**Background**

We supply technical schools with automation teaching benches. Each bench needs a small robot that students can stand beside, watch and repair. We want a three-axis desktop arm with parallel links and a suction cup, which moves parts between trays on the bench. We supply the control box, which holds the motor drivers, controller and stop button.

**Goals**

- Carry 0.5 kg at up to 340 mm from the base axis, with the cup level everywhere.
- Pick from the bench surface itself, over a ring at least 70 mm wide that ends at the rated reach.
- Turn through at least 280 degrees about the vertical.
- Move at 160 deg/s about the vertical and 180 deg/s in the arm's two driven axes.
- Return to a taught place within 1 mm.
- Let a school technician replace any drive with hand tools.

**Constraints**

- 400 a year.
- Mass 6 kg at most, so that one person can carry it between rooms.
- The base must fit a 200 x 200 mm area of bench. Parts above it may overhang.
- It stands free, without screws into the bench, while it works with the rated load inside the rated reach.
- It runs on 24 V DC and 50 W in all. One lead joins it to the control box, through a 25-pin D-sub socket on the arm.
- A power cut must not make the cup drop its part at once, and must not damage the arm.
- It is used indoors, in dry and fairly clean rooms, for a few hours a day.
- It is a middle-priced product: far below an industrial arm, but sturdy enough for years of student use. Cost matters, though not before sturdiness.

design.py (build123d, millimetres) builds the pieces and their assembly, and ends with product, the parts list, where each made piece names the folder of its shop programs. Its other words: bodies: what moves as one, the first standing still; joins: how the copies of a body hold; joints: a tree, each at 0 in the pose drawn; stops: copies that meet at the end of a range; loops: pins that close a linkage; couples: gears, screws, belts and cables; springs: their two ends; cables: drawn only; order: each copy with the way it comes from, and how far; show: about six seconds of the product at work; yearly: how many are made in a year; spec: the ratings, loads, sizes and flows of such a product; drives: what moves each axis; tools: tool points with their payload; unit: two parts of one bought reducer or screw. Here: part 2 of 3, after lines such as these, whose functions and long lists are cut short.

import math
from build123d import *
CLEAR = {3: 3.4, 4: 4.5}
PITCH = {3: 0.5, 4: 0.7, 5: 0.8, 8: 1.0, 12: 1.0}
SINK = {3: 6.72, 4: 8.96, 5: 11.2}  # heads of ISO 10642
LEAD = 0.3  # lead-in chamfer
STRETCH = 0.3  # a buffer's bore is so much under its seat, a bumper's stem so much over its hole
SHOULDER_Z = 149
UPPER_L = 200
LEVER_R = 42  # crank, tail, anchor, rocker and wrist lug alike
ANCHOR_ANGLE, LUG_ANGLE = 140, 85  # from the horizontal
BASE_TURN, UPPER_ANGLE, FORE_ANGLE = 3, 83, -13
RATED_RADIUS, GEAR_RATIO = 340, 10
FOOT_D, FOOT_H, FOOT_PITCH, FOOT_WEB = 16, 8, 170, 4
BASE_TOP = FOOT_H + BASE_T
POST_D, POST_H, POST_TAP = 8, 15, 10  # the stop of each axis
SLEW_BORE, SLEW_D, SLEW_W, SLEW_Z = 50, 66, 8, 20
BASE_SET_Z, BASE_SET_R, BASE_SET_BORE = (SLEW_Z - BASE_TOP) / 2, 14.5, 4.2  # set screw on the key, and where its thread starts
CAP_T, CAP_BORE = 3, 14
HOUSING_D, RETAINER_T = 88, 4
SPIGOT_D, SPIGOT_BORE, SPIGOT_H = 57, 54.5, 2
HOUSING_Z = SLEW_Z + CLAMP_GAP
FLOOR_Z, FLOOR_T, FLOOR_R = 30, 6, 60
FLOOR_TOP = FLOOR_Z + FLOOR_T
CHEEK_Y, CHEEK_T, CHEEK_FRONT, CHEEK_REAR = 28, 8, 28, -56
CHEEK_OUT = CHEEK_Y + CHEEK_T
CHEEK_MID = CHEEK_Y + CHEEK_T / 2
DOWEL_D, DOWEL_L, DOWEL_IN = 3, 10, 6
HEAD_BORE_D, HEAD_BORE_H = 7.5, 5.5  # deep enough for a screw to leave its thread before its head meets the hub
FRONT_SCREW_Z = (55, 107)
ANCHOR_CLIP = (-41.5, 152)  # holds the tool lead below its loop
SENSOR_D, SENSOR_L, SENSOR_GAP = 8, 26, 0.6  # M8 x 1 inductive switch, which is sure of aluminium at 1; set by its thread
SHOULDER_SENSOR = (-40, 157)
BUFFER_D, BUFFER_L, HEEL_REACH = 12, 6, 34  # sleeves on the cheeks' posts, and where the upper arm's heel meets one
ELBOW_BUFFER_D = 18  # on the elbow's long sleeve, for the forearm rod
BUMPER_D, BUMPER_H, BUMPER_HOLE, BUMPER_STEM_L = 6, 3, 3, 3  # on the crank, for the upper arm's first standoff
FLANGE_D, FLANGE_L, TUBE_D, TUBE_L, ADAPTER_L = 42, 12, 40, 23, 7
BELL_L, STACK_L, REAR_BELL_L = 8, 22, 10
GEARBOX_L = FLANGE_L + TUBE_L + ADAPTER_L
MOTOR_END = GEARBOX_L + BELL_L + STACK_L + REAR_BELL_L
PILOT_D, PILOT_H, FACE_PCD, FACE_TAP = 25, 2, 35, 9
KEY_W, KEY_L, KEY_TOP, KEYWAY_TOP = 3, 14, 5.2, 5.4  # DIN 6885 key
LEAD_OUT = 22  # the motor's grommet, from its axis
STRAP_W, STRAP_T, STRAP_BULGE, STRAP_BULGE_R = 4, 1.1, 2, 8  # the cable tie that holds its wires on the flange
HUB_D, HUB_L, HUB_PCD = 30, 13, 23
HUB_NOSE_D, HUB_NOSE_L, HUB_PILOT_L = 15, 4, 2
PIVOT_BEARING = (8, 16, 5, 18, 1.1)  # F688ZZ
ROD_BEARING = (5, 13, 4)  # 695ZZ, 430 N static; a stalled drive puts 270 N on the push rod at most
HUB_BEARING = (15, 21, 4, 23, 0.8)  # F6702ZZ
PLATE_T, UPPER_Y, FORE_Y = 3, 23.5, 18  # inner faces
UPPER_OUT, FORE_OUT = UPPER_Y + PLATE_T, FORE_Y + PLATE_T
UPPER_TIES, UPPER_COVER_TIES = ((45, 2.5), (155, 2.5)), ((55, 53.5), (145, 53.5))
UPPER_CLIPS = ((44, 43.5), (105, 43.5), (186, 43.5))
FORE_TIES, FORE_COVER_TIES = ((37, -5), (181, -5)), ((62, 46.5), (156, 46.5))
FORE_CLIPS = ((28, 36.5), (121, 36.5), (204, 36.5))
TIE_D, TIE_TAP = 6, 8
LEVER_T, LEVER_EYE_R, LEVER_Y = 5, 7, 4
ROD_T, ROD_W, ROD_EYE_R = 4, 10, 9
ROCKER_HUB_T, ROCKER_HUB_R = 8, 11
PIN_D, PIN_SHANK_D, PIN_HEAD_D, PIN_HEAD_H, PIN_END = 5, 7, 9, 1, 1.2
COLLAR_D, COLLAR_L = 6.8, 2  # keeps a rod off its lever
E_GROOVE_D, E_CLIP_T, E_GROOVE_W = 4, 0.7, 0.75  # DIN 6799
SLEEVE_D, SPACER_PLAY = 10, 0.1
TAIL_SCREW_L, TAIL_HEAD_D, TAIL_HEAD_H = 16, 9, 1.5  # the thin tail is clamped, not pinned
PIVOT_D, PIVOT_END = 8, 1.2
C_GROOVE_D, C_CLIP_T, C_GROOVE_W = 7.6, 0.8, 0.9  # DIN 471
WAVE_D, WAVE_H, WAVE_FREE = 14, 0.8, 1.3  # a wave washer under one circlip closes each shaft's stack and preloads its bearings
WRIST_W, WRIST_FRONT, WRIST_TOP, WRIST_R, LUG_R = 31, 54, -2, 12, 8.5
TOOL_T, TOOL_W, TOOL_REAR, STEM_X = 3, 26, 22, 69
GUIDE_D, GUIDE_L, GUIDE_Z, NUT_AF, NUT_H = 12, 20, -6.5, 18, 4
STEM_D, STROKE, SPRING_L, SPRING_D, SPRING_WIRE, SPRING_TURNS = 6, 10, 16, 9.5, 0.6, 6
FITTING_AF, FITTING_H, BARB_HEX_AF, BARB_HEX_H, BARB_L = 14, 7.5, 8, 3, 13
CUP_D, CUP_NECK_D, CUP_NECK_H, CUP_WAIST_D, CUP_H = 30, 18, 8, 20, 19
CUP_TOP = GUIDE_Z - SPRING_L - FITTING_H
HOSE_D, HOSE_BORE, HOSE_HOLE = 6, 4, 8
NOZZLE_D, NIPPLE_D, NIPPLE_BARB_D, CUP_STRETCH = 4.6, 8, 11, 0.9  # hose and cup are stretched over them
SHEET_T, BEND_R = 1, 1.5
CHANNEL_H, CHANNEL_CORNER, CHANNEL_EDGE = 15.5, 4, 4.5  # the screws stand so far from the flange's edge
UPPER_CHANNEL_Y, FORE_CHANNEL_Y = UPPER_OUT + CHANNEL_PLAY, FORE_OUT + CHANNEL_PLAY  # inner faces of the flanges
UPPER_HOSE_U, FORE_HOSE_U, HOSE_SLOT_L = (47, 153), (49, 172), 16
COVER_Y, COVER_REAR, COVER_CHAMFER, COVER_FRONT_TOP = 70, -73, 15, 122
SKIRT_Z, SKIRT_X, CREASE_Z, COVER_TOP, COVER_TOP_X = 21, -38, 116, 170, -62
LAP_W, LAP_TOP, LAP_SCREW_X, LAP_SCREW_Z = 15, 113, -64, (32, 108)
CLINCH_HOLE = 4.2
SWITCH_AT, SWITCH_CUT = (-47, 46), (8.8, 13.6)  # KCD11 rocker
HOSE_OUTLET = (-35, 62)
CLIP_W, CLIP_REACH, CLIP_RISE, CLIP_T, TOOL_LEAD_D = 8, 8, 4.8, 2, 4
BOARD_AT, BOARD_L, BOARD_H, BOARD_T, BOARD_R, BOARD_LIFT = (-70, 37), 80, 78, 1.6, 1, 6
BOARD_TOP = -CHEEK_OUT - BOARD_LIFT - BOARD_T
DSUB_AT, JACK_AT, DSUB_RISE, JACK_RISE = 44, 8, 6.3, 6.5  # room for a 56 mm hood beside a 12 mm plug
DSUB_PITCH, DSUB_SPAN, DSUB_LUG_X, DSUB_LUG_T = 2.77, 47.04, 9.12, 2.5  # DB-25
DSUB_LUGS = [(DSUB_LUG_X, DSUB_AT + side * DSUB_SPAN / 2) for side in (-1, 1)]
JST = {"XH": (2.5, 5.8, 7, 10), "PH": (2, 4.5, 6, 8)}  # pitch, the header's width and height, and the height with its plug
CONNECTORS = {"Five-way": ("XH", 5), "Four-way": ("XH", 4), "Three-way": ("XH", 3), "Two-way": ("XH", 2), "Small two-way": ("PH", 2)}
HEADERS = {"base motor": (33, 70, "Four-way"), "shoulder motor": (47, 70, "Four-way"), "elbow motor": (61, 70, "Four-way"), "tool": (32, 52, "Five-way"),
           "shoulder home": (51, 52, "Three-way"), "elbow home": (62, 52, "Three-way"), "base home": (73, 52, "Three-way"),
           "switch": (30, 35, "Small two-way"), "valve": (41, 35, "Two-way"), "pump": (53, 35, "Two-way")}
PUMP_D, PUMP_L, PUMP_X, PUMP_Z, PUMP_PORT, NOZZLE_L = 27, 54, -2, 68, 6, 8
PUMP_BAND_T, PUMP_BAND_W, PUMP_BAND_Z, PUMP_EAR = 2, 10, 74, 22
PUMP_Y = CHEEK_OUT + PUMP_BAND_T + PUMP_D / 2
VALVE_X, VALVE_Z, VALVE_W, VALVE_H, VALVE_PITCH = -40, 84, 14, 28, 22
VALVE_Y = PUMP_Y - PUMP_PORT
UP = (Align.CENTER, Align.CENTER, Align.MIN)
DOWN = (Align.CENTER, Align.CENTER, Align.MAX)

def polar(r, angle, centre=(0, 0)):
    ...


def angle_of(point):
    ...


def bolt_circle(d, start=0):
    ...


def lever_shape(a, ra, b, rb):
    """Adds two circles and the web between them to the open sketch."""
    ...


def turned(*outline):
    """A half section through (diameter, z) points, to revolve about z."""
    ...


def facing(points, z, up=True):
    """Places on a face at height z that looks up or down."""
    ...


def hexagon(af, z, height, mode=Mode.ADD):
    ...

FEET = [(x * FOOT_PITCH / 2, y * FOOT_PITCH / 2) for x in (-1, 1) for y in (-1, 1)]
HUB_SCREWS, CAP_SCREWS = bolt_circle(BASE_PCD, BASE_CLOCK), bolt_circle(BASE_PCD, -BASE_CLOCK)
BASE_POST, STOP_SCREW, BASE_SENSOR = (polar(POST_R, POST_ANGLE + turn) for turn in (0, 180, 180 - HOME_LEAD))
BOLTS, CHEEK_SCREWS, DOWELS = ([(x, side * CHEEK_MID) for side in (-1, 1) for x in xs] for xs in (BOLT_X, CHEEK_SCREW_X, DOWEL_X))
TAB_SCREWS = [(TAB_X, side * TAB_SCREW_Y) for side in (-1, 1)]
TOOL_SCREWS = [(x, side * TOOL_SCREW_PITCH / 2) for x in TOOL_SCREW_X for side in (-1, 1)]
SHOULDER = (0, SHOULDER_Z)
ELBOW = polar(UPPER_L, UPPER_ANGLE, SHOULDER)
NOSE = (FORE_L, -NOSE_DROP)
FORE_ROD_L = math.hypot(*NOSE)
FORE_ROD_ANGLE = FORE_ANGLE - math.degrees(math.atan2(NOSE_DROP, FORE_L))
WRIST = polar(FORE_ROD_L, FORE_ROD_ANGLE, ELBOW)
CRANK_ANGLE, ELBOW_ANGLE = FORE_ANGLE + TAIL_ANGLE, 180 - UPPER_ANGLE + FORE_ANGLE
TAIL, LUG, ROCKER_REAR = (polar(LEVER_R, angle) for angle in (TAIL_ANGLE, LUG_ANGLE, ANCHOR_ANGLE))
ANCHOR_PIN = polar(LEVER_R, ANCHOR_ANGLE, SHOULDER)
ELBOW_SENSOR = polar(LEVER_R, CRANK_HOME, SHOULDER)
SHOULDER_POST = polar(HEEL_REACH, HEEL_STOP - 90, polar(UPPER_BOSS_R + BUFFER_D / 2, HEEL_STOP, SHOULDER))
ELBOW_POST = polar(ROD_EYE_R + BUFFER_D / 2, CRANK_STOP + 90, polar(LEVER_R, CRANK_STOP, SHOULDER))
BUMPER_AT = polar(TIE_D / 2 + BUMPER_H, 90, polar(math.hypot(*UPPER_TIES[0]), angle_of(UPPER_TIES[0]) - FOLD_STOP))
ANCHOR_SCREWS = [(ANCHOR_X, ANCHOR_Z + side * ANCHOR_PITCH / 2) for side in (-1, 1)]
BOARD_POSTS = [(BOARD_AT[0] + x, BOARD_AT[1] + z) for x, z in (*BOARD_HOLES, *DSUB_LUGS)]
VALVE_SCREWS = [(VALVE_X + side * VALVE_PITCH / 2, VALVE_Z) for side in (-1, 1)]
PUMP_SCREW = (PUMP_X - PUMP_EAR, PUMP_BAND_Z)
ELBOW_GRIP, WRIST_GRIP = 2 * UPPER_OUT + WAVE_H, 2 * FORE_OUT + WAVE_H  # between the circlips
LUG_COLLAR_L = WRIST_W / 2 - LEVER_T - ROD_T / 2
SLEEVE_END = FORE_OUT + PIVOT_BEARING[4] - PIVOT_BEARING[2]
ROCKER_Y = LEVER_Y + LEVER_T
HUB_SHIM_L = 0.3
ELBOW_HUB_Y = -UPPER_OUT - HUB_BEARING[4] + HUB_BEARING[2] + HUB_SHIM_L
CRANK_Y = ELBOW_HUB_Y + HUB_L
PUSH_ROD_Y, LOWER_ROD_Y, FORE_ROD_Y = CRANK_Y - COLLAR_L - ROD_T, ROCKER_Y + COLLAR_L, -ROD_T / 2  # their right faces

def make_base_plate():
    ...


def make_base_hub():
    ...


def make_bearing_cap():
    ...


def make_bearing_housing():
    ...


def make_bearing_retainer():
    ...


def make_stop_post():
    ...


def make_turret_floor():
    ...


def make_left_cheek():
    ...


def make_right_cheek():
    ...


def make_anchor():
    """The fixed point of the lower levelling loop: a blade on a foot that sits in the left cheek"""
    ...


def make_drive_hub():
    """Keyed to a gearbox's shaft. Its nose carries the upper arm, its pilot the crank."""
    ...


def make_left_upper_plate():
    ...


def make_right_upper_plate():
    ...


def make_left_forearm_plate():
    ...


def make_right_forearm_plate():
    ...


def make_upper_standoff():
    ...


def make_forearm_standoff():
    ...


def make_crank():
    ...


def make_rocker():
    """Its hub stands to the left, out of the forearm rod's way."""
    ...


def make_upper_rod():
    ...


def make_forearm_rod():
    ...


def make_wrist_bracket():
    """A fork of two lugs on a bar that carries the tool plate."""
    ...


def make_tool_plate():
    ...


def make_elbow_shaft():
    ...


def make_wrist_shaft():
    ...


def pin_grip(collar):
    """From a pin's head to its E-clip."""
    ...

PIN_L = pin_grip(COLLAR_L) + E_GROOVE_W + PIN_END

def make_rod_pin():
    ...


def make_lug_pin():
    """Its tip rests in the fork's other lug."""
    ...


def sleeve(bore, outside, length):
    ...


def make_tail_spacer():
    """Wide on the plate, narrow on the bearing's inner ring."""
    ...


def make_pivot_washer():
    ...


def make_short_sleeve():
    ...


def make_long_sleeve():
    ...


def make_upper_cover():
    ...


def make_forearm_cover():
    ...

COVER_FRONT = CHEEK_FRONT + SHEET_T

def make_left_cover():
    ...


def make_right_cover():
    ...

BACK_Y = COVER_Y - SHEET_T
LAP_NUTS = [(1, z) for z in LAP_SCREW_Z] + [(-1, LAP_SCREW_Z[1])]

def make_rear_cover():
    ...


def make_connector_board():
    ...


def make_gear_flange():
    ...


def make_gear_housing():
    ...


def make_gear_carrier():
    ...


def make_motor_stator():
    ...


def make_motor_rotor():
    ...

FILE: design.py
def make_cable_tie():
    """Round the gearbox's flange and the motor's four wires, which pass on +x."""
    r = FLANGE_D / 2
    with BuildSketch() as inside:
        lever_shape((0, 0), r, (r + STRAP_BULGE - STRAP_BULGE_R, 0), STRAP_BULGE_R)
    with BuildPart() as strap:
        with BuildSketch():
            lever_shape((0, 0), r + STRAP_T, (r + STRAP_BULGE - STRAP_BULGE_R, 0), STRAP_BULGE_R + STRAP_T)
            with Locations((r + STRAP_BULGE, 0)):
                Rectangle(STRAP_W, STRAP_W + 1, align=(Align.MIN, Align.CENTER))
            add(inside.sketch, mode=Mode.SUBTRACT)
        extrude(amount=STRAP_W)
    return strap.part


# ---- Bought: bearings, clips, buffers and screws

def bearing_ring(bore, outside, width, flange=0, lip=0, inner=False):
    """One ring of a shielded ball bearing. The flange lies above z = 0, the rest below."""
    race = bore + 0.32 * (outside - bore)
    with BuildPart() as ring:
        with Locations((0, 0, lip)):
            Cylinder((race if inner else outside) / 2, width, align=DOWN)
        if flange and not inner:
            Cylinder(flange / 2, lip, align=UP)
        Hole((bore if inner else race + 0.06) / 2)
        with Locations((0, 0, lip - width / 2)):  # the row of balls and its groove
            ball = 0.13 * (outside - bore)
            Torus(race / 2, ball + 0.03 * (not inner), mode=Mode.ADD if inner else Mode.SUBTRACT)
        if not inner:
            with Locations(*facing([(0, 0)], lip), *facing([(0, 0)], lip - width, up=False)):
                Cylinder((outside - 0.25 * (outside - bore)) / 2, 0.3, align=DOWN, mode=Mode.SUBTRACT)
    return ring.part


def make_circlip():
    with BuildPart() as clip:
        with BuildSketch():
            with Locations((0, -0.3)):
                Circle(C_GROOVE_D / 2 + 1.2)
            with Locations(*[polar(C_GROOVE_D / 2 + 1.6, 90 + side * 22) for side in (-1, 1)]):
                Circle(1.5)
                Circle(0.6, mode=Mode.SUBTRACT)
            Circle(C_GROOVE_D / 2, mode=Mode.SUBTRACT)
            Rectangle(1, 2 * PIVOT_D, align=(Align.CENTER, Align.MIN), mode=Mode.SUBTRACT)
        extrude(amount=C_CLIP_T)
    return clip.part


def make_e_clip():
    with BuildPart() as clip:
        with BuildSketch():
            Circle(4.5)
            Circle(E_GROOVE_D / 2, mode=Mode.SUBTRACT)
            Rectangle(5, 3.34, align=(Align.MIN, Align.CENTER), mode=Mode.SUBTRACT)
        extrude(amount=E_CLIP_T)
    return clip.part


def screw(m, length, head):
    """A socket screw; head: cap (ISO 4762), button (ISO 7380), sunk (ISO 10642), set (ISO 4026) or low (ultra-low head)."""
    tip = [(0, -length), (m - 1.4 * PITCH[m], -length), (m, 0.7 * PITCH[m] - length)]
    top, key, shape = {"cap": (m, 0.5 * m + 1, [(m, 0), (1.5 * m + 1, 0), (1.5 * m + 1, 0.9 * m), (1.3 * m + 1, m)]),
                       "button": (0.55 * m, 0.5 * m + 0.5, [(m, 0), (1.9 * m, 0), (1.9 * m, 0.55 * m)]),
                       "sunk": (0, 0.5 * m + 0.5, [(m, (m - SINK[m]) / 2), (SINK[m], 0)]), "set": (0, 0.5 * m, [(m, 0)]),
                       "low": (TAIL_HEAD_H, 3, [(m, 0), (TAIL_HEAD_D, 0), (TAIL_HEAD_D, TAIL_HEAD_H)])}[head]
    with BuildPart() as bolt:
        revolve(turned(*tip, *shape, (0, top)), Axis.Z)
        if head == "button":
            fillet(bolt.edges().filter_by(GeomType.CIRCLE).group_by(Axis.Z)[-1], 0.5 * m)
        hexagon(key, top, -0.4 * m, Mode.SUBTRACT)
    return bolt.part


def hex_nut(m, af, height):
    with BuildPart() as nut:
        hexagon(af, 0, height)
        revolve(turned((m, 0), (af, 0), (1.2 * af, 0.06 * af), (1.2 * af, height - 0.06 * af), (af, height), (m, height)), Axis.Z, mode=Mode.INTERSECT)
    return nut.part


def make_tail_nut():
    """ISO 7040 M5, with its nylon collar."""
    with BuildPart() as nut:
        add(hex_nut(PIN_D, 8, 4.7))
        revolve(turned((PIN_D, 4.7), (7.5, 4.7), (6.4, 6.2), (PIN_D, 6.2)), Axis.Z)
    return nut.part


def make_clinch_nut():
    with BuildPart() as nut:
        revolve(turned((3, -0.9), (CLINCH_HOLE, -0.9), (CLINCH_HOLE, 0), (6.3, 0), (6.3, 1.5), (3, 1.5)), Axis.Z)
    return nut.part


def make_dowel():
    with BuildPart() as dowel:
        Cylinder(DOWEL_D / 2, DOWEL_L, align=UP)
        chamfer(dowel.edges().filter_by(GeomType.CIRCLE), LEAD)
    return dowel.part


def make_hub_shim():
    return sleeve(HUB_NOSE_D, HUB_NOSE_D + 2, HUB_SHIM_L)


def make_wave_washer():
    return sleeve(PIVOT_D + SPACER_PLAY, WAVE_D, WAVE_H)


def buffer(seat_d, outside):
    with BuildPart() as ring:
        Cylinder(outside / 2, BUFFER_L, align=UP)
        Hole((seat_d - STRETCH) / 2)
    return ring.part


def make_post_buffer():
    return buffer(POST_D, BUFFER_D)


def make_elbow_buffer():
    return buffer(SLEEVE_D, ELBOW_BUFFER_D)


def make_crank_bumper():
    with BuildPart() as bumper:
        Cylinder(BUMPER_D / 2, BUMPER_H, align=UP)
        fillet(bumper.edges().sort_by(Axis.Z)[-1], 1)
        Cylinder((BUMPER_HOLE + STRETCH) / 2, BUMPER_STEM_L, align=DOWN)
    return bumper.part


def make_foot():
    with BuildPart() as foot:
        revolve(turned((4.2, FOOT_H), (FOOT_D, FOOT_H), (FOOT_D - 1, 1), (FOOT_D - 3, 0), (8.5, 0), (8.5, FOOT_H - FOOT_WEB), (4.2, FOOT_H - FOOT_WEB)), Axis.Z)
    return foot.part


def make_grommet():
    """Open grommet for the hose, its groove from z = 0"""
    rim = HOSE_HOLE + 3
    with BuildPart() as grommet:
        revolve(turned((HOSE_D, -1.2), (rim, -1.2), (rim, 0), (HOSE_HOLE, 0), (HOSE_HOLE, SHEET_T), (rim, SHEET_T), (rim, SHEET_T + 1.2), (HOSE_D, SHEET_T + 1.2)), Axis.Z)
        fillet([e for z in (0, -1) for e in grommet.edges().filter_by(GeomType.CIRCLE).group_by(Axis.Z)[z]], 0.6)
    return grommet.part


def make_board_post():
    with BuildPart() as post:
        hexagon(5, 0, BOARD_LIFT)
        Cylinder(3 / 2, 6, align=DOWN)
        with Locations((0, 0, BOARD_LIFT)):
            Cylinder(3 / 2, 5, align=DOWN, mode=Mode.SUBTRACT)
    return post.part


def p_clip(d, band, width, reach, rise, tab):
    """A loop for something of diameter d that runs along x, beside a screw at the origin."""
    with BuildPart() as clip:
        with BuildSketch(Plane.YZ):
            Polygon((-4, 0), (3.5, 0), (5, rise - d / 2 - band), (reach, rise - d / 2 - band), (reach, rise - d / 4), (reach - d / 2, tab + d / 4), (3.5, tab), (-4, tab), align=None)
            with Locations((reach, rise)):
                Circle(d / 2 + band)
                Circle(d / 2, mode=Mode.SUBTRACT)
        extrude(amount=width / 2, both=True)
        fillet(clip.edges().filter_by(Axis.Z).group_by(Axis.Y)[0], 3.5)
        Hole(3.2 / 2)
    return clip.part


def make_cable_clip():
    return p_clip(TOOL_LEAD_D, 1, CLIP_W, CLIP_REACH, CLIP_RISE, CLIP_T)


def make_pump_clip():
    return p_clip(PUMP_D, PUMP_BAND_T, PUMP_BAND_W, PUMP_EAR, PUMP_D / 2 + PUMP_BAND_T, CLIP_T)


# ---- Bought: the sprung cup holder, at its height from the wrist's axis. Its spring comes fitted and preloaded

def barb(z, length):
    """The outline of a barb for the 6 x 4 hose, rising from z."""
    return [(HOSE_BORE + 1.6, z), (HOSE_BORE + 1.6, z + 0.3 * length), (HOSE_BORE, z + 0.55 * length), (HOSE_BORE + 0.8, z + 0.55 * length), (HOSE_BORE - 0.4, z + length)]


def make_stem_guide():
    with BuildPart() as guide:
        with Locations((0, 0, GUIDE_Z)):
            Cylinder(GUIDE_D / 2, GUIDE_L, align=UP)
        chamfer(guide.edges().filter_by(GeomType.CIRCLE), 0.5)
        Hole((STEM_D + 0.06) / 2)
    return guide.part


def make_stem():
    top, seat_z = GUIDE_Z + GUIDE_L, GUIDE_Z - SPRING_L
    with BuildPart() as stem:
        revolve(turned((0, CUP_TOP - 6), (9, CUP_TOP - 6), (NIPPLE_BARB_D, CUP_TOP - 4.5), (NIPPLE_BARB_D, CUP_TOP - 3), (NIPPLE_D, CUP_TOP - 3), (NIPPLE_D, GUIDE_Z - STROKE),
                       (STEM_D, GUIDE_Z - STROKE), (STEM_D, top + BARB_HEX_H), *barb(top + BARB_HEX_H, BARB_L), (0, top + BARB_HEX_H + BARB_L)), Axis.Z)
        hexagon(FITTING_AF, seat_z, -FITTING_H)
        hexagon(BARB_HEX_AF, top, BARB_HEX_H)
        Hole(2.5 / 2)
    return stem.part


def make_stem_spring():
    r = (SPRING_D - SPRING_WIRE) / 2
    with BuildPart() as spring:
        with BuildLine() as coil:
            Helix((SPRING_L - SPRING_WIRE) / SPRING_TURNS, SPRING_L - SPRING_WIRE, r, center=(0, 0, SPRING_WIRE / 2))
        with BuildSketch(Plane(coil.line @ 0, z_dir=coil.line % 0)):
            Circle(SPRING_WIRE / 2)
        sweep(is_frenet=True)
    return spring.part


def make_suction_cup():
    neck, lip = -CUP_NECK_H, -CUP_H
    fold, waist, mouth = neck - 4.5, neck - 7.5, CUP_STRETCH * NIPPLE_D
    with BuildPart() as cup:
        revolve(turned((mouth, 0), (CUP_NECK_D - 2, 0), (CUP_NECK_D, -1), (CUP_NECK_D, neck), (CUP_NECK_D + 1, neck - 1), (CUP_D, fold + 0.3), (CUP_D, fold - 0.3), (CUP_WAIST_D, waist),
                       (CUP_D, lip + 0.5), (CUP_D, lip), (CUP_D - 2, lip), (CUP_WAIST_D - 3.5, waist), (CUP_D - 3.5, fold), (CUP_NECK_D - 3, neck - 1.5), (9, neck), (9, -6),
                       (NIPPLE_BARB_D, -4.5), (NIPPLE_BARB_D, -3), (mouth, -3)), Axis.Z)
    return cup.part


# ---- Bought: pump, valve, sensors and connectors

def make_pump():
    with BuildPart() as pump:
        revolve(turned((0, 0), (PUMP_D, 0), (PUMP_D, 26), (24.4, 26), (24.4, PUMP_L - 2), (0, PUMP_L - 2)), Axis.Z)
        with Locations((0, -PUMP_PORT), (0, PUMP_PORT)):
            Cylinder(NOZZLE_D / 2, NOZZLE_L, align=DOWN)
            Cylinder(1.2, NOZZLE_L, align=DOWN, mode=Mode.SUBTRACT)
            with Locations((0, 0, PUMP_L - 2)):
                Box(2, 0.5, 2, align=UP)
    return pump.part


def make_valve():
    """Its ears lie on y = 0; the pump's port points down, the cup's up and the vent sideways. Without current it joins cup and pump, whose flaps keep the vacuum; current vents the cup."""
    rise = VALVE_Y - CHEEK_OUT
    with BuildPart() as valve:
        Box(VALVE_W, rise + 6, VALVE_H, align=(Align.CENTER, Align.MIN, Align.CENTER))
        Box(VALVE_PITCH + 8, CLIP_T, 8, align=(Align.CENTER, Align.MIN, Align.CENTER))
        with Locations((0, rise)):
            Cylinder(NOZZLE_D / 2, VALVE_H + 2 * NOZZLE_L)
            Hole(1.2)
        with Locations(Location((0, rise + 6, VALVE_H / 4), (-90, 0, 0))):
            Cylinder(NOZZLE_D / 2, 3, align=UP)
            Cylinder(1.2, 3, align=UP, mode=Mode.SUBTRACT)
        with Locations(*[Location((side * VALVE_PITCH / 2, 0, 0), (90, 0, 0)) for side in (-1, 1)]):
            Hole(CLEAR[3] / 2)
    return valve.part


def make_home_sensor():
    with BuildPart() as sensor:
        Cylinder(SENSOR_D / 2, SENSOR_L, align=UP)
        chamfer(sensor.edges().filter_by(GeomType.CIRCLE), 0.5)
    return sensor.part


def make_d_sub():
    """DB-25 socket, right-angled. The board's edge is at x = 0 and the mouth points to -x."""
    with BuildPart() as socket:
        Box(12, 53, 2 * DSUB_RISE, align=(Align.MIN, Align.CENTER, Align.MIN))
        fillet(socket.edges().filter_by(Axis.X).group_by(Axis.Z)[-1], 1)
        with Locations(*[(DSUB_LUG_X, y - DSUB_AT, DSUB_LUG_T) for _, y in DSUB_LUGS]):
            Box(7, 7, 2 * DSUB_RISE, align=UP, mode=Mode.SUBTRACT)
            Hole(3.2 / 2)
        with BuildSketch(Plane.YZ.shift_origin((0, 0, DSUB_RISE))) as shell:
            Trapezoid(39, 7.9, 80, rotation=180)
            fillet(shell.vertices(), 2.5)
        extrude(amount=-6.5)
        with BuildSketch(Plane.YZ.shift_origin((0, 0, DSUB_RISE))):
            with GridLocations(DSUB_SPAN, 1, 2, 1):
                RegularPolygon(2.7, 6)
                Circle(1.2, mode=Mode.SUBTRACT)
        extrude(amount=-5.5)
        with BuildSketch(Plane.YZ.shift_origin((0, 0, DSUB_RISE)).offset(-6.5)):
            for ways, row in ((13, 1.42), (12, -1.42)):
                with Locations((0, row)), GridLocations(DSUB_PITCH, 1, ways, 1):
                    Circle(0.7)
        extrude(amount=4, mode=Mode.SUBTRACT)
    return socket.part


def make_power_jack():
    """Barrel jack 5.5 x 2.1, right-angled."""
    with BuildPart() as jack:
        with Locations((-1.5, 0)):
            Box(14.5, 9, 11, align=(Align.MIN, Align.CENTER, Align.MIN))
        with BuildSketch(Plane.YZ.shift_origin((0, 0, JACK_RISE)).offset(-1.5)):
            Circle(3.2)
            Circle(1, mode=Mode.SUBTRACT)
        extrude(amount=9, mode=Mode.SUBTRACT)
    return jack.part


def jst_header(series, ways):
    pitch, width, height, _ = JST[series]
    length = pitch * (ways + 1)
    with BuildPart() as header:
        Box(length, width, height, align=UP)
        with Locations((0, 0, 2)):
            Box(length - 1.6, width - 1.6, height - 2, align=UP, mode=Mode.SUBTRACT)
            Box(1.4, width, height - 2, align=(Align.CENTER, Align.MIN, Align.MIN), mode=Mode.SUBTRACT)
    return header.part


def jst_plug(series, ways):
    pitch, width, height, top = JST[series]
    with BuildPart() as plug:
        with Locations((0, 0, 2)):
            Box(pitch * (ways + 1) - 1.7, width - 1.7, top - 2, align=UP)
            Box(1.3, width / 2 - 0.1, height - 2, align=(Align.CENTER, Align.MIN, Align.MIN))
    return plug.part


def make_switch_body():
    with BuildPart() as body:
        Box(SWITCH_CUT[0] - 0.4, SWITCH_CUT[1] - 0.4, 11, align=DOWN)
        Box(10.5, 15, 1.5, align=UP)
        with Locations((0, -2.5, -11), (0, 2.5, -11)):
            Box(2.8, 0.6, 4, align=DOWN)
        with Locations((0, 0, -SHEET_T)):
            Box(4, SWITCH_CUT[1] + 0.8, 2, align=DOWN)
        Box(7, 11, 1.5, align=UP, mode=Mode.SUBTRACT)
    return body.part


def make_switch_rocker():
    with BuildPart() as rocker:
        with BuildSketch(Plane.YZ):
            Polygon((-5.4, 0), (5.4, 0), (5.4, 1.8), (0, 2), (-5.4, 3.6), align=None)
        extrude(amount=3.4, both=True)
    return rocker.part


def make_tool_plug():
    """JST SM socket housing; its lead enters at the origin."""
    with BuildPart() as plug:
        Box(14, 8.5, 6, align=(Align.MIN, Align.CENTER, Align.CENTER))
        with Locations((14, 0)):
            Box(10, 11, 7.5, align=(Align.MIN, Align.CENTER, Align.CENTER))
        with Locations((16, 0)):
            Box(8, 9, 5.5, align=(Align.MIN, Align.CENTER, Align.CENTER), mode=Mode.SUBTRACT)
    return plug.part


# ---- Places

def link(origin, angle=0):
    """A link's frame: x along it, y across it, z toward the right side of the robot."""
    return Location((0, 0, 0), (90, 0, 0)) * Location((*origin, 0), (0, 0, angle))


def on(frame, point, y, way=-1, turn=0):
    """A place on a link, y from the middle plane, that looks to the left (way 1) or to the right (way -1)."""
    return frame * Location((*point, -y), (0 if way < 0 else 180, 0, turn))


def spot(frame, u, v, y=0):
    return list(on(frame, (u, v), y).position)


O, SIDES = (0, 0), (-1, 1)
BASE = Location((0, 0, 0), (0, 0, -BASE_TURN))
TURRET, UPPER, CRANK, FORE = link(O), link(SHOULDER, UPPER_ANGLE), link(SHOULDER, CRANK_ANGLE), link(ELBOW, FORE_ANGLE)
ROCKER, HAND, BOARD = link(ELBOW), link(WRIST), link(BOARD_AT)
CRANK_PIN, LUG_PIN = polar(LEVER_R, CRANK_ANGLE, SHOULDER), polar(LEVER_R, LUG_ANGLE, ELBOW)
PUSH_ROD, LOWER_ROD, FORE_ROD = link(CRANK_PIN, UPPER_ANGLE), link(ANCHOR_PIN, UPPER_ANGLE), link(LUG_PIN, FORE_ROD_ANGLE)
TOOL = Location((WRIST[0], 0, WRIST[1]))
STEM = TOOL * Pos(STEM_X, 0, 0)
TOOL_TOP = WRIST_TOP + TOOL_T
SENSOR_Y = {1: UPPER_OUT + SENSOR_GAP, -1: CRANK_Y + LEVER_T - PIN_L - SENSOR_GAP}

AXES = ("base", "shoulder", "elbow")  # the order of motors, posts and sensors
MOTORS = [Location((0, 0, FLOOR_TOP), (0, 0, 180)), on(TURRET, SHOULDER, CHEEK_OUT, 1, 90), on(TURRET, SHOULDER, -CHEEK_OUT, -1, 180)]
CARRIERS = [BASE * Pos(0, 0, FLOOR_TOP), on(UPPER, O, CHEEK_OUT, 1, 90), on(CRANK, O, -CHEEK_OUT, -1, 180)]
HUBS = [on(UPPER, O, UPPER_Y, -1, -90), on(CRANK, O, ELBOW_HUB_Y, 1, 180)]
# Forearm right and left, rocker right and left, wrist right and left
PIVOT_SEATS = [*[on(FORE, O, s * FORE_OUT, s) for s in SIDES], on(ROCKER, O, LEVER_Y), on(ROCKER, O, LEVER_Y + ROCKER_HUB_T, 1), *[on(HAND, O, s * WRIST_W / 2, s) for s in SIDES]]
# Both ends of push rod, lower rod and forearm rod
ROD_SEATS = [on(frame, (u, 0), y) for frame, length, y in ((PUSH_ROD, UPPER_L, PUSH_ROD_Y), (LOWER_ROD, UPPER_L, LOWER_ROD_Y), (FORE_ROD, FORE_ROD_L, FORE_ROD_Y)) for u in (0, length)]
# Crank, anchor, rocker's rear arm, rocker's front arm
PINS = [on(PUSH_ROD, O, CRANK_Y + LEVER_T), on(TURRET, ANCHOR_PIN, LEVER_Y, 1), on(ROCKER, ROCKER_REAR, LEVER_Y, 1), on(ROCKER, LUG, ROCKER_Y)]
WRIST_PIN = on(HAND, LUG, WRIST_W / 2)
# The middles of the elbow's and the wrist's shaft, which lie toward their wave washers
SHAFTS = [(ROCKER, WAVE_H / 2, ELBOW_GRIP), (HAND, -WAVE_H / 2, WRIST_GRIP)]
CLIPS = [*[on(UPPER, p, UPPER_OUT, 1, 180) for p in UPPER_CLIPS], *[on(FORE, p, FORE_OUT, 1, 180) for p in FORE_CLIPS], on(TURRET, ANCHOR_CLIP, ROCKER_Y, 1, 90)]
POSTS = [BASE * Pos(*BASE_POST, BASE_TOP), on(TURRET, SHOULDER_POST, CHEEK_Y), on(TURRET, ELBOW_POST, -CHEEK_Y, 1)]
SENSORS = [Pos(*BASE_SENSOR, FLOOR_Z), on(TURRET, SHOULDER_SENSOR, SENSOR_Y[1], 1), on(TURRET, ELBOW_SENSOR, SENSOR_Y[-1])]
SENSOR_NUTS = [Pos(*BASE_SENSOR, FLOOR_TOP), on(TURRET, SHOULDER_SENSOR, CHEEK_OUT, 1), on(TURRET, ELBOW_SENSOR, -CHEEK_OUT)]
UPPER_SKIN, FORE_SKIN = (ties[0][1] - CHANNEL_EDGE + CHANNEL_H for ties in (UPPER_COVER_TIES, FORE_COVER_TIES))
GROMMETS = [Pos(*HOSE_OUTLET, COVER_TOP - SHEET_T), *[UPPER * Location((u, UPPER_SKIN - SHEET_T, 0), (-90, 0, 0)) for u in UPPER_HOSE_U]]
SOCKETS = {kind: [on(BOARD, (x, z), BOARD_TOP) for x, z, k in HEADERS.values() if k == kind] for kind in CONNECTORS}
PLUG_U = 221

if __name__ == "__main__":
    foot, dowel, hub, upper_rod, circlip, e_clip = make_foot(), make_dowel(), make_drive_hub(), make_upper_rod(), make_circlip(), make_e_clip()
    flange, gear_housing, carrier, stator, rotor = make_gear_flange(), make_gear_housing(), make_gear_carrier(), make_motor_stator(), make_motor_rotor()
    upper_tie, fore_tie, rod_pin, pivot_washer, wave_washer = make_upper_standoff(), make_forearm_standoff(), make_rod_pin(), make_pivot_washer(), make_wave_washer()
    stop_post, post_buffer, cable_tie, grommet = make_stop_post(), make_post_buffer(), make_cable_tie(), make_grommet()
    pivot_outer, pivot_inner, rod_outer, rod_inner = (bearing_ring(*sizes, inner=inner) for sizes in (PIVOT_BEARING, ROD_BEARING) for inner in (False, True))
    clip, sensor, sensor_nut, post, clinch, stem_nut = make_cable_clip(), make_home_sensor(), hex_nut(SENSOR_D, 13, 4), make_board_post(), make_clinch_nut(), hex_nut(GUIDE_D, NUT_AF, NUT_H)
    headers, plugs = ({kind: make(*sizes) for kind, sizes in CONNECTORS.items()} for make in (jst_header, jst_plug))
    cap_4x5, cap_4x8, cap_4x10, cap_4x16, cap_3x6, cap_3x12 = (screw(m, length, "cap") for m, length in ((4, 5), (4, 8), (4, 10), (4, 16), (3, 6), (3, 12)))
    sunk_3x10, sunk_4x10, sunk_4x12, sunk_4x16, sunk_4x30 = (screw(m, length, "sunk") for m, length in ((3, 10), (4, 10), (4, 12), (4, 16), (4, 30)))
    button_3x4, button_3x5, button_3x6, button_3x8, button_3x10 = (screw(3, length, "button") for length in (4, 5, 6, 8, 10))
    button_4x10, grub = screw(4, 10, "button"), screw(4, 8, "set")
    under = lambda points, z: facing(points, z, up=False)
    assembly = Compound(children=[
        BASE * Pos(0, 0, FOOT_H) * make_base_plate(),  # Base plate-1
        *[BASE * Pos(x, y, 0) * foot for x, y in FEET],  # Foot
        *[BASE * p * button_4x10 for p in under(FEET, FOOT_H - FOOT_WEB)],  # Foot screw
        *[p * stop_post for p in POSTS],  # Stop post
        *[BASE * p * sunk_4x12 for p in under([BASE_POST], FOOT_H)],  # Post screw
        *[p * Location((0, 0, -CHEEK_T), (180, 0, 0)) * cap_4x16 for p in POSTS[1:]],  # Buffer screw
        *[p * Pos(0, 0, z) * post_buffer for p, z in zip(POSTS[1:], (0, POST_H - BUFFER_L))],  # Post buffer
        BASE * Pos(0, 0, BASE_TOP) * make_base_hub(),  # Base hub-1
        *[BASE * p * sunk_4x16 for p in under(HUB_SCREWS, FOOT_H)],  # Base screw

        BASE * Pos(0, 0, SLEW_Z + SLEW_W) * bearing_ring(SLEW_BORE, SLEW_D, SLEW_W, inner=True),  # Slew inner ring-1
        Pos(0, 0, SLEW_Z + SLEW_W) * bearing_ring(SLEW_BORE, SLEW_D, SLEW_W),  # Slew outer ring-1
        BASE * Pos(0, 0, SLEW_Z + SLEW_W) * make_bearing_cap(),  # Bearing cap-1
        *[BASE * p * sunk_3x10 for p in facing(CAP_SCREWS, SLEW_Z + SLEW_W + CAP_T)],  # Bearing cap screw
        Pos(0, 0, HOUSING_Z) * make_bearing_housing(),  # Bearing housing-1
        Pos(0, 0, SLEW_Z - RETAINER_T) * make_bearing_retainer(),  # Bearing retainer-1
        *[p * sunk_4x30 for p in under(BOLTS, SLEW_Z - RETAINER_T)],  # Turret bolt
        Pos(0, 0, FLOOR_Z) * make_turret_floor(),  # Turret floor-1
        *[p * cap_4x5 for p in under([STOP_SCREW], FLOOR_Z)],  # Stop screw
        *[p * sunk_4x10 for p in under(bolt_circle(FACE_PCD), FLOOR_Z + SPIGOT_H)],  # Floor screw
        on(TURRET, O, CHEEK_OUT) * make_left_cheek(),  # Left cheek-1
        on(TURRET, O, -CHEEK_Y) * make_right_cheek(),  # Right cheek-1
        *[Pos(x, y, FLOOR_TOP + DOWEL_IN - DOWEL_L) * dowel for x, y in DOWELS],  # Dowel
        *[p * sunk_4x16 for p in under(CHEEK_SCREWS, FLOOR_Z)],  # Cheek screw
        *[p * flange for p in MOTORS],  # Gear flange
        *[p * gear_housing for p in MOTORS],  # Gear housing
        *[p * carrier for p in CARRIERS],  # Gear carrier
        *[p * stator for p in MOTORS],  # Motor stator
        *[p * rotor for p in MOTORS],  # Motor rotor
        *[p * Location((0, 0, FLANGE_L - STRAP_W), (0, 0, 45)) * cable_tie for p in MOTORS[1:]],  # Cable tie
        *[on(link(SHOULDER), p, s * (CHEEK_Y + HEAD_BORE_H), -s) * cap_4x8 for s in SIDES for p in bolt_circle(FACE_PCD)],  # Gearbox screw
        on(TURRET, O, LEVER_Y) * make_anchor(),  # Anchor-1
        *[on(TURRET, p, CHEEK_OUT, 1) * cap_4x16 for p in ANCHOR_SCREWS],  # Anchor screw
        *[p * hub for p in HUBS],  # Drive hub
        *[p * Location((KEY_TOP + 8, 0, z), (0, 90, 0)) * grub for p, z in [*[(p, HUB_L / 2) for p in HUBS], (BASE, BASE_TOP + BASE_SET_Z)]],  # Set screw
        *[on(UPPER, p, UPPER_OUT, 1) * sunk_3x10 for p in bolt_circle(HUB_PCD, 45)],  # Hub screw
        on(CRANK, O, CRANK_Y + LEVER_T) * make_crank(),  # Crank-1
        *[on(CRANK, p, CRANK_Y + LEVER_T, 1) * cap_3x12 for p in bolt_circle(HUB_PCD, 45)],  # Crank screw
        on(CRANK, BUMPER_AT, CRANK_Y + LEVER_T / 2) * Rot(90, 0, 0) * make_crank_bumper(),  # Crank bumper-1
        on(CRANK, O, ELBOW_HUB_Y) * make_hub_shim(),  # Hub shim-1
        on(UPPER, O, -UPPER_OUT) * bearing_ring(*HUB_BEARING),  # Hub bearing outer ring-1
        on(UPPER, O, -UPPER_OUT) * bearing_ring(*HUB_BEARING, inner=True),  # Hub bearing inner ring-1
        on(UPPER, O, UPPER_OUT) * make_left_upper_plate(),  # Left upper plate-1
        on(UPPER, O, -UPPER_Y) * make_right_upper_plate(),  # Right upper plate-1
        *[on(UPPER, p, UPPER_Y) * upper_tie for p in UPPER_TIES + UPPER_COVER_TIES],  # Upper standoff
        on(FORE, O, FORE_OUT) * make_left_forearm_plate(),  # Left forearm plate-1
        on(FORE, O, -FORE_Y) * make_right_forearm_plate(),  # Right forearm plate-1
        *[on(FORE, p, FORE_Y) * fore_tie for p in FORE_TIES + FORE_COVER_TIES],  # Forearm standoff
        *[on(frame, p, s * y, s) * sunk_3x10 for frame, y, ties in ((UPPER, UPPER_OUT, UPPER_TIES), (FORE, FORE_OUT, FORE_TIES)) for s in SIDES for p in ties],  # Standoff screw
        UPPER * Location((0, UPPER_COVER_TIES[0][1] - CHANNEL_EDGE, 0), (-90, 0, 0)) * make_upper_cover(),  # Upper cover-1
        FORE * Location((0, FORE_COVER_TIES[0][1] - CHANNEL_EDGE, 0), (-90, 0, 0)) * make_forearm_cover(),  # Forearm cover-1
        *[on(frame, p, s * (y + SHEET_T), s) * button_3x10 for frame, y, ties in ((UPPER, UPPER_CHANNEL_Y, UPPER_COVER_TIES), (FORE, FORE_CHANNEL_Y, FORE_COVER_TIES)) for s in SIDES for p in ties],  # Arm cover screw
        on(ROCKER, O, SHAFTS[0][1]) * make_elbow_shaft(),  # Elbow shaft-1
        on(HAND, O, SHAFTS[1][1]) * make_wrist_shaft(),  # Wrist shaft-1
        *[on(frame, O, y + s * grip / 2, s, 40 * s) * circlip for frame, y, grip in SHAFTS for s in SIDES],  # Circlip
        *[p * wave_washer for p in (on(ROCKER, O, UPPER_OUT, 1), on(HAND, O, -FORE_OUT))],  # Wave washer
        *[p * pivot_outer for p in PIVOT_SEATS],  # Pivot bearing outer ring
        *[p * pivot_inner for p in PIVOT_SEATS],  # Pivot bearing inner ring
        *[p * Pos(0, 0, PIVOT_BEARING[4]) * pivot_washer for p in PIVOT_SEATS[:2] + PIVOT_SEATS[4:]],  # Pivot washer
        on(ROCKER, O, -SLEEVE_END, 1) * make_long_sleeve(),  # Long sleeve-1
        on(ROCKER, O, SLEEVE_END) * make_short_sleeve(),  # Short sleeve-1
        on(ROCKER, O, ROD_T / 2 + 0.5) * make_elbow_buffer(),  # Elbow buffer-1
        on(ROCKER, O, LEVER_Y) * make_rocker(),  # Rocker-1
        *[p * Pos(0, 0, -ROD_T) * upper_rod for p in (ROD_SEATS[0], ROD_SEATS[2])],  # Upper rod
        ROD_SEATS[4] * Pos(0, 0, -ROD_T) * make_forearm_rod(),  # Forearm rod-1
        *[p * rod_outer for p in ROD_SEATS],  # Rod bearing outer ring
        *[p * rod_inner for p in ROD_SEATS],  # Rod bearing inner ring
        *[p * rod_pin for p in PINS],  # Rod pin
        on(FORE, TAIL, -FORE_Y, 1) * make_tail_spacer(),  # Tail spacer-1
        on(FORE, TAIL, -FORE_OUT) * screw(PIN_D, TAIL_SCREW_L, "low"),  # Tail screw-1
        on(FORE, TAIL, PUSH_ROD_Y + ROD_T, 1) * make_tail_nut(),  # Tail nut-1
        WRIST_PIN * make_lug_pin(),  # Lug pin-1
        *[p * Pos(0, 0, pin_grip(collar)) * e_clip for p, collar in [*[(p, COLLAR_L) for p in PINS], (WRIST_PIN, LUG_COLLAR_L)]],  # E-clip
        on(HAND, O, 0) * make_wrist_bracket(),  # Wrist bracket-1
        TOOL * Pos(0, 0, WRIST_TOP) * make_tool_plate(),  # Tool plate-1
        *[TOOL * p * cap_4x10 for p in facing(TOOL_SCREWS, TOOL_TOP)],  # Tool screw
        STEM * make_stem_guide(),  # Stem guide-1
        *[STEM * Pos(0, 0, z) * stem_nut for z in (WRIST_TOP - NUT_H, TOOL_TOP)],  # Stem nut
        STEM * make_stem(),  # Stem-1
        STEM * Pos(0, 0, GUIDE_Z - SPRING_L) * make_stem_spring(),  # Stem spring-1
        STEM * Pos(0, 0, CUP_TOP) * make_suction_cup(),  # Suction cup-1
        *[p * clip for p in CLIPS],  # Cable clip
        *[p * Pos(0, 0, CLIP_T) * button_3x5 for p in CLIPS],  # Clip screw
        on(FORE, (PLUG_U, FORE_CLIPS[0][1] + CLIP_REACH), FORE_OUT + CLIP_RISE) * make_tool_plug(),  # Tool plug-1
        *[p * sensor for p in SENSORS],  # Home sensor
        *[p * sensor_nut for p in SENSOR_NUTS],  # Sensor nut
        Pos(PUMP_X, PUMP_Y, PUMP_Z) * make_pump(),  # Pump-1
        on(TURRET, PUMP_SCREW, CHEEK_OUT, 1, -90) * make_pump_clip(),  # Pump clip-1
        Pos(VALVE_X, CHEEK_OUT, VALVE_Z) * make_valve(),  # Valve-1
        *[on(TURRET, p, CHEEK_OUT + CLIP_T, 1) * button_3x10 for p in (PUMP_SCREW, *VALVE_SCREWS)],  # Pump screw
        *[on(TURRET, p, -CHEEK_OUT) * post for p in BOARD_POSTS],  # Board post
        on(BOARD, O, -CHEEK_OUT - BOARD_LIFT) * make_connector_board(),  # Connector board-1
        *[on(TURRET, p, BOARD_TOP) * button_3x6 for p in BOARD_POSTS[:2]],  # Board screw
        *[on(TURRET, p, BOARD_TOP - DSUB_LUG_T) * button_3x8 for p in BOARD_POSTS[2:]],  # Socket screw
        on(BOARD, (0, DSUB_AT), BOARD_TOP) * make_d_sub(),  # D-sub socket-1
        on(BOARD, (0, JACK_AT), BOARD_TOP) * make_power_jack(),  # Power jack-1
        *[p * headers["Five-way"] for p in SOCKETS["Five-way"]],  # Five-way header
        *[p * plugs["Five-way"] for p in SOCKETS["Five-way"]],  # Five-way plug
        *[p * headers["Four-way"] for p in SOCKETS["Four-way"]],  # Four-way header
        *[p * plugs["Four-way"] for p in SOCKETS["Four-way"]],  # Four-way plug
        *[p * headers["Three-way"] for p in SOCKETS["Three-way"]],  # Three-way header
        *[p * plugs["Three-way"] for p in SOCKETS["Three-way"]],  # Three-way plug
        *[p * headers["Two-way"] for p in SOCKETS["Two-way"]],  # Two-way header
        *[p * plugs["Two-way"] for p in SOCKETS["Two-way"]],  # Two-way plug
        *[p * headers["Small two-way"] for p in SOCKETS["Small two-way"]],  # Small two-way header
        *[p * plugs["Small two-way"] for p in SOCKETS["Small two-way"]],  # Small two-way plug
        Location() * make_left_cover(),  # Left cover-1
        Location() * make_right_cover(),  # Right cover-1
        Location() * make_rear_cover(),  # Rear cover-1
        *[p * grommet for p in GROMMETS],  # Grommet
        *[Location((COVER_FRONT, s * CHEEK_MID, z), (0, 90, 0)) * button_3x6 for s in SIDES for z in FRONT_SCREW_Z],  # Front screw
        *[p * cap_3x6 for p in facing(TAB_SCREWS, FLOOR_TOP + SHEET_T)],  # Tab screw
        *[on(TURRET, (LAP_SCREW_X, z), s * (BACK_Y - SHEET_T), -s) * clinch for s, z in LAP_NUTS],  # Clinch nut
        *[on(TURRET, (LAP_SCREW_X, z), s * COVER_Y, s) * button_3x4 for s, z in LAP_NUTS],  # Lap screw
        on(TURRET, SWITCH_AT, -COVER_Y) * make_switch_body(),  # Switch body-1
        on(TURRET, SWITCH_AT, -COVER_Y) * make_switch_rocker(),  # Switch rocker-1
    ])


# ---- Leads and hoses

def heading(a, b):
    return list((Vector(b) - Vector(a)).normalized())


def run(body, corners, r):
    """A lead on one body along straights, with bends of radius r at the corners."""
    corners = [Vector(p) for p in corners]
    way = [[body, list(corners[0]), heading(*corners[:2])]]
    for a, b, c in zip(corners, corners[1:], corners[2:]):
        before, after = (b - a).normalized(), (c - b).normalized()
        cut = r * math.tan(math.radians(before.get_angle(after)) / 2)
        way += [[body, list(b - before * cut), list(before)], [body, list(b + after * cut), list(after)]]
    return way + [[body, list(corners[-1]), heading(*corners[-2:])]]


def along(body, frame, u, v, y, angle):
    """A point of a lead on a link, heading at that angle to it."""
    return [body, spot(frame, u, v, y), heading(spot(frame, u, v, y), spot(frame, *polar(1, angle, (u, v)), y))]


def to_plug(name, y, pole=None):
    """The last two corners of a lead that ends in a plug of the board."""
    x, z, kind = HEADERS[name]
    series, ways = CONNECTORS[kind]
    pitch, _, _, top = JST[series]
    x += 0 if pole is None else (pole - (ways - 1) / 2) * pitch
    return [spot(BOARD, x, z, y), spot(BOARD, x, z, BOARD_TOP - top)]


def loop(body, next_body, corners, r, split):
    """Its first corners stay with one body, the rest go with the next."""
    return [[body if k <= 2 * split else next_body, *point[1:]] for k, point in enumerate(run(body, corners, r))]


WIRE_D, WIRE_R, WIRE_PITCH, SENSOR_LEAD_D, SENSOR_LEAD_R, LEAD_R, HOSE_R = 1.2, 4, 1.7, 2.5, 8, 12, 19
# Leads cross behind the cheeks and fan out over the board in three layers, clear of the driver for the covers' tab screws
DUCT_X, DUCT_Z, MOTOR_DUCT_Z, SENSOR_DUCT_Z, TOOL_DUCT = -64, 118, (127, 135, 121), 141, (-68, 121)
SWITCH_LOOP = (0, 58)  # the switch's leads turn back here, so that the right cover can be set aside while they are plugged in
WIRE_Y, SENSOR_LEAD_Y, TOOL_LEAD_Y = (BOARD_TOP - JST["XH"][-1] - r for r in (WIRE_R, SENSOR_LEAD_R, LEAD_R))


def motor_wire(axis, pole):
    side = (pole - 1.5) * WIRE_PITCH
    beside = lambda r, z: list((MOTORS[axis] * Rot(0, 0, 45) * Pos(r, side if axis else -side, z)).position)
    grommet, tied, turn = MOTOR_END - REAR_BELL_L / 2, FLANGE_D / 2 + WIRE_D / 2 + 0.1, FLANGE_L - STRAP_W - WIRE_R - 0.5
    out = [beside(LEAD_OUT, grommet), beside(LEAD_OUT + 6, grommet)]
    down = [beside(tied + 0.5, GEARBOX_L + 2), beside(tied, FLANGE_L + 4), beside(tied, turn)]
    x, y, z = to_plug("elbow motor", WIRE_Y, pole)[0][0], side - 20, MOTOR_DUCT_Z[axis]
    corners = [[(CHEEK_REAR + 2, y, DUCT_Z - 7), (CHEEK_REAR + 2, y, z + side), (DUCT_X, y, z + side), (DUCT_X, WIRE_Y, z + side)],
               [*down, (DUCT_X, CHEEK_OUT + turn, z + side), (DUCT_X, WIRE_Y, z + side)],
               [*down, beside(tied + 10, turn), (x, WIRE_Y, z)]][axis]
    return run("turret", out + corners + to_plug(f"{AXES[axis]} motor", WIRE_Y, pole), WIRE_R)


def sensor_lead(axis):
    tail = lambda more: list((SENSORS[axis] * Pos(0, 0, SENSOR_L + more)).position)
    plug = to_plug(f"{AXES[axis]} home", SENSOR_LEAD_Y)
    near = lambda dx, dz: (plug[0][0] + dx, SENSOR_LEAD_Y, plug[0][2] + dz)
    corners = [[tail(5), near(4, -13)],
               [tail(10), (DUCT_X, 63, SENSOR_DUCT_Z), (DUCT_X, -CHEEK_OUT - 4, SENSOR_DUCT_Z), (-24, -54, DUCT_Z), near(1, 21)],
               [tail(8), (-19, WIRE_Y, DUCT_Z + 9), near(0, 28)]][axis]
    return run("turret", [tail(0), *corners, *plug], SENSOR_LEAD_R)


def over_to(name, pole, lane):
    """A wire's way from the duct down to a two-way plug."""
    shift, plug = lane * WIRE_PITCH, to_plug(name, WIRE_Y, pole)
    x, _, z = plug[0]
    return [(DUCT_X + shift, WIRE_Y, DUCT_Z), (DUCT_X + 10 + shift, WIRE_Y, z + 8 + shift), (x, WIRE_Y, z + 8 + shift), *plug]


def pump_wire(pole):
    y, top, outside = PUMP_Y + (1 - 2 * pole) * PUMP_PORT, PUMP_Z + PUMP_L - 1, 57 - pole * WIRE_PITCH
    return run("turret", [(PUMP_X - 1, y, top), (PUMP_X - 14, y, top), (PUMP_X - 28, outside, DUCT_Z), (DUCT_X + (2 + pole) * WIRE_PITCH, outside, DUCT_Z), *over_to("pump", pole, 2 + pole)], WIRE_R)


def valve_wire(pole):
    x, y, z = DUCT_X + pole * WIRE_PITCH, VALVE_Y - pole * WIRE_PITCH, VALVE_Z + 9
    return run("turret", [(VALVE_X - VALVE_W / 2, y, z), (x, y, z), (x, y, DUCT_Z), *over_to("valve", pole, pole)], WIRE_R)


def switch_wire(pole):
    x, z = SWITCH_AT[0] + 1.4, SWITCH_AT[1] + 2.5 - 5 * pole
    front, top = (v + pole * WIRE_PITCH for v in SWITCH_LOOP)
    plug = to_plug("switch", WIRE_Y, pole)
    return run("turret", [(x, WIRE_Y, z), (front, WIRE_Y, z), (front, WIRE_Y, top), (plug[0][0], WIRE_Y, top), *plug], WIRE_R)


# Each loop is long enough for its joint's whole range, so that nothing slides in a hole or over an edge. Length, and what the joint needs at its buffer:
# hose at the shoulder 150 for 136, at the elbow 248 for 238, at the wrist 187 for 185; tool lead at the shoulder 138 for 122, at the elbow 131 for 120
HOSE_V = (FORE_SKIN - SHEET_T + FORE_COVER_TIES[0][1] + TIE_D / 2) / 2
pump_hose = [["turret", [PUMP_X, VALVE_Y, PUMP_Z - NOZZLE_L + 4], [0, 0, -1]], ["turret", [PUMP_X, VALVE_Y, PUMP_Z - NOZZLE_L], [0, 0, -1]],
             ["turret", [PUMP_X - HOSE_R, VALVE_Y, PUMP_Z - NOZZLE_L - HOSE_R], [-1, 0, 0]],
             ["turret", [VALVE_X, VALVE_Y, PUMP_Z - NOZZLE_L], [0, 0, 1]], ["turret", [VALVE_X, VALVE_Y, VALVE_Z - VALVE_H / 2 - 4], [0, 0, 1]]]
HOSE_DIP = 35  # under the upper cover, past its standoffs
cup_hose = [["turret", [VALVE_X, VALVE_Y, VALVE_Z + VALVE_H / 2 + 4], [0, 0, 1]], ["turret", [VALVE_X, VALVE_Y, VALVE_Z + VALVE_H / 2 + NOZZLE_L + 2], [0, 0, 1]],
            ["turret", [*HOSE_OUTLET, COVER_TOP - 10], [0, 0, 1]], ["turret", [*HOSE_OUTLET, COVER_TOP + 2], [0, 0, 1]],
            ["turret", [-68, 57, 208], heading((0, 0, 0), (-4, -1, 2))], ["upper arm", spot(UPPER, UPPER_HOSE_U[0] + 6, UPPER_SKIN + 38, 24), [0, -1, 0]],
            *run("upper arm", [spot(UPPER, u, v) for u, v in ((UPPER_HOSE_U[0], UPPER_SKIN + 10), (UPPER_HOSE_U[0], HOSE_DIP), (UPPER_HOSE_U[1], HOSE_DIP), (UPPER_HOSE_U[1], UPPER_SKIN + 2))], HOSE_R),
            along("upper arm", UPPER, UPPER_HOSE_U[1] + HOSE_R, UPPER_SKIN + HOSE_R + 2, 0, 0), along("upper arm", UPPER, 230, 79, 0, -14),
            along("rocker", ROCKER, -8, 86, 0, 0),
            along("forearm", FORE, FORE_HOSE_U[0] - 9, FORE_SKIN + 6, 0, -43), along("forearm", FORE, FORE_HOSE_U[0] + 11, HOSE_V, 0, 0),
            along("forearm", FORE, FORE_HOSE_U[1] - 11, HOSE_V, 0, 0), along("forearm", FORE, FORE_HOSE_U[1] + 9, FORE_SKIN + 6, 0, 43),
            ["forearm", spot(HAND, 20, 121), [1, 0, 0]], along("stem", HAND, STEM_X, 40, 0, -90), along("stem", HAND, STEM_X, 23, 0, -90)]
UPPER_LEAD, FORE_LEAD = (UPPER_CLIPS[0][1] + CLIP_REACH, UPPER_OUT + CLIP_RISE), (FORE_CLIPS[0][1] + CLIP_REACH, FORE_OUT + CLIP_RISE)
# The tool lead lies still up to its clip on the anchor. From there it loops out through the rear cover's notch and round the left upper plate
held = lambda z: (ANCHOR_CLIP[0] - CLIP_REACH, ROCKER_Y + CLIP_RISE, ANCHOR_CLIP[1] + z)
tool_lead = [*run("turret", [*to_plug("tool", TOOL_LEAD_Y)[::-1], *[(TOOL_DUCT[0], y, TOOL_DUCT[1]) for y in (TOOL_LEAD_Y, held(0)[1])], held(-CLIP_W - 1), held(0)], LEAD_R),
             *loop("turret", "upper arm", [held(CLIP_W / 2), held(16), (-92, 6, 200), (-92, 36, 200), spot(UPPER, UPPER_CLIPS[0][0] - 23, *UPPER_LEAD),
                                           spot(UPPER, UPPER_CLIPS[0][0] - CLIP_W / 2, *UPPER_LEAD)], LEAD_R, 2),
             along("upper arm", UPPER, UPPER_CLIPS[2][0] + CLIP_W / 2, *UPPER_LEAD, 0), ["rocker", spot(ROCKER, -12, 50, 50), [1, 0, 0]],
             along("forearm", FORE, FORE_CLIPS[0][0] - CLIP_W / 2, *FORE_LEAD, 0), along("forearm", FORE, PLUG_U, *FORE_LEAD, 0)]


# ---- The product

def copies(name, *numbers):
    return [f"{name}-{n}" for n in numbers]


def first(name, count):
    return copies(name, *range(1, count + 1))


def made(name, material, finish):
    return {name: {"folder": name.lower().replace(" ", "_"), "material": material, "finish": finish}}


def thread(d, a, b, male=False):
    return {"male": male, "d": d, "pitch": PITCH[d], "from": list(a), "to": list(b)}


def put(names, way, travel=40):
    return {"put": [names] if isinstance(names, str) else names, "from": list(way), "travel": travel}


def tied(name):
    return {"put": [name], "in_place": "tied"}


def rings(name, n):
    return [f"{name} outer ring-{n}", f"{name} inner ring-{n}"]


def gearmotor(n):
    return [f"{part}-{n}" for part in ("Gear flange", "Gear housing", "Gear carrier", "Motor stator", "Motor rotor")]


def group(name, start, *steps):
    return {"group": name, "steps": [{"put": [start]}, *steps]}


def hinge(name, parent, child, point, **more):
    return {"name": name, "type": "hinge", "on": parent, "moves": child, "at": [point[0], 0, point[1]], "axis": [0, 1, 0], **more}


def pose(upper, fore):
    """The joints' values for these angles of upper arm and forearm from the horizontal."""
    return {"shoulder": UPPER_ANGLE - upper, "elbow": ELBOW_ANGLE - (180 - upper + fore)}


def cup_at(radius, height):
    """The pose that brings the cup's lip there, in whole degrees."""
    assert radius <= RATED_RADIUS
    wrist = (radius - STEM_X, height + CUP_H - CUP_TOP - SHOULDER_Z)
    span = math.hypot(*wrist)
    corner = lambda near, far: math.degrees(math.acos((span ** 2 + near ** 2 - far ** 2) / (2 * span * near)))
    return pose(round(angle_of(wrist) + corner(UPPER_L, FORE_ROD_L)), round(angle_of(wrist) - corner(FORE_ROD_L, UPPER_L) - angle_of(NOSE)))


def toward(frame, angle):
    return heading(spot(frame, 0, 0), spot(frame, *polar(1, angle)))


LEFT, RIGHT, ABOVE, BELOW, FRONT, REAR = (0, 1, 0), (0, -1, 0), (0, 0, 1), (0, 0, -1), (1, 0, 0), (-1, 0, 0)
ALU, BLACK, WHITE, STAINLESS = "aluminium 6061-T6", "#1b1b1d anodised", "#f4f4f2 paint", "stainless steel 303"
GEARMOTOR = "NEMA 17 stepper motor, 1.8 deg, 1.7 A, 0.5 N m, with 10:1 planetary gearbox, 15 arcmin"
HOLDER, SWITCH = "sprung suction cup holder M12x1, 10 mm stroke, barb for 6 x 4 hose", "rocker switch KCD11, 24 V 3 A"
BLACK_PIECES = ("Base plate", "Bearing cap", "Bearing housing", "Bearing retainer", "Turret floor", "Left cheek", "Right cheek", "Anchor", "Drive hub", "Crank", "Left upper plate", "Right upper plate",
                "Left forearm plate", "Right forearm plate", "Rocker", "Upper rod", "Forearm rod", "Wrist bracket", "Tool plate")
BRIGHT_PIECES = ("Upper standoff", "Forearm standoff", "Elbow shaft", "Wrist shaft", "Rod pin", "Lug pin")
SPACERS = ("Tail spacer", "Pivot washer", "Short sleeve", "Long sleeve")
COVERS = ("Upper cover", "Forearm cover", "Left cover", "Right cover", "Rear cover")
SCREWS = {"ISO4762 M4x8": ("Gearbox screw",), "ISO4762 M4x10": ("Tool screw",), "ISO4762 M4x16": ("Anchor screw", "Buffer screw"), "ISO4762 M4x5": ("Stop screw",), "ISO4762 M3x12": ("Crank screw",),
          "ISO4762 M3x6": ("Tab screw",), "ISO10642 M3x10": ("Bearing cap screw", "Hub screw", "Standoff screw"), "ISO10642 M4x10": ("Floor screw",), "ISO10642 M4x12": ("Post screw",),
          "ISO10642 M4x16": ("Base screw", "Cheek screw"), "ISO10642 M4x30": ("Turret bolt",), "ISO7380 M3x5": ("Clip screw",), "ISO7380 M3x6": ("Board screw", "Front screw"),
          "ISO7380 M3x4": ("Lap screw",), "ISO7380 M3x10": ("Arm cover screw", "Pump screw"), "ISO4026 M4x8": ("Set screw",), "ISO2338 3x10": ("Dowel",), "DIN6799 4": ("E-clip",), "CLINCH M3": ("Clinch nut",), "ISO4035 M8x1": ("Sensor nut",),
          "ISO7380 M3x8": ("Socket screw",), "ISO7380 M4x10": ("Foot screw",), "ISO7040 M5": ("Tail nut",)}
BEARINGS = {"Slew": "thin-section four-point ball bearing 50 x 66 x 8, sealed", "Hub bearing": "flanged ball bearing F6702ZZ 15 x 21 x 4", "Pivot bearing": "flanged ball bearing F688ZZ 8 x 16 x 5",
            "Rod bearing": "ball bearing 695ZZ 5 x 13 x 4"}
HOOK = PIN_L - LEVER_T - COLLAR_L + 0.5  # the move that takes a rod off its pin
CUP_POINT = [WRIST[0] + STEM_X, 0, WRIST[1] + CUP_TOP - CUP_H]
mated = lambda part: [name for kind in CONNECTORS for name in first(f"{kind} {part}", len(SOCKETS[kind]))]

pieces = {}
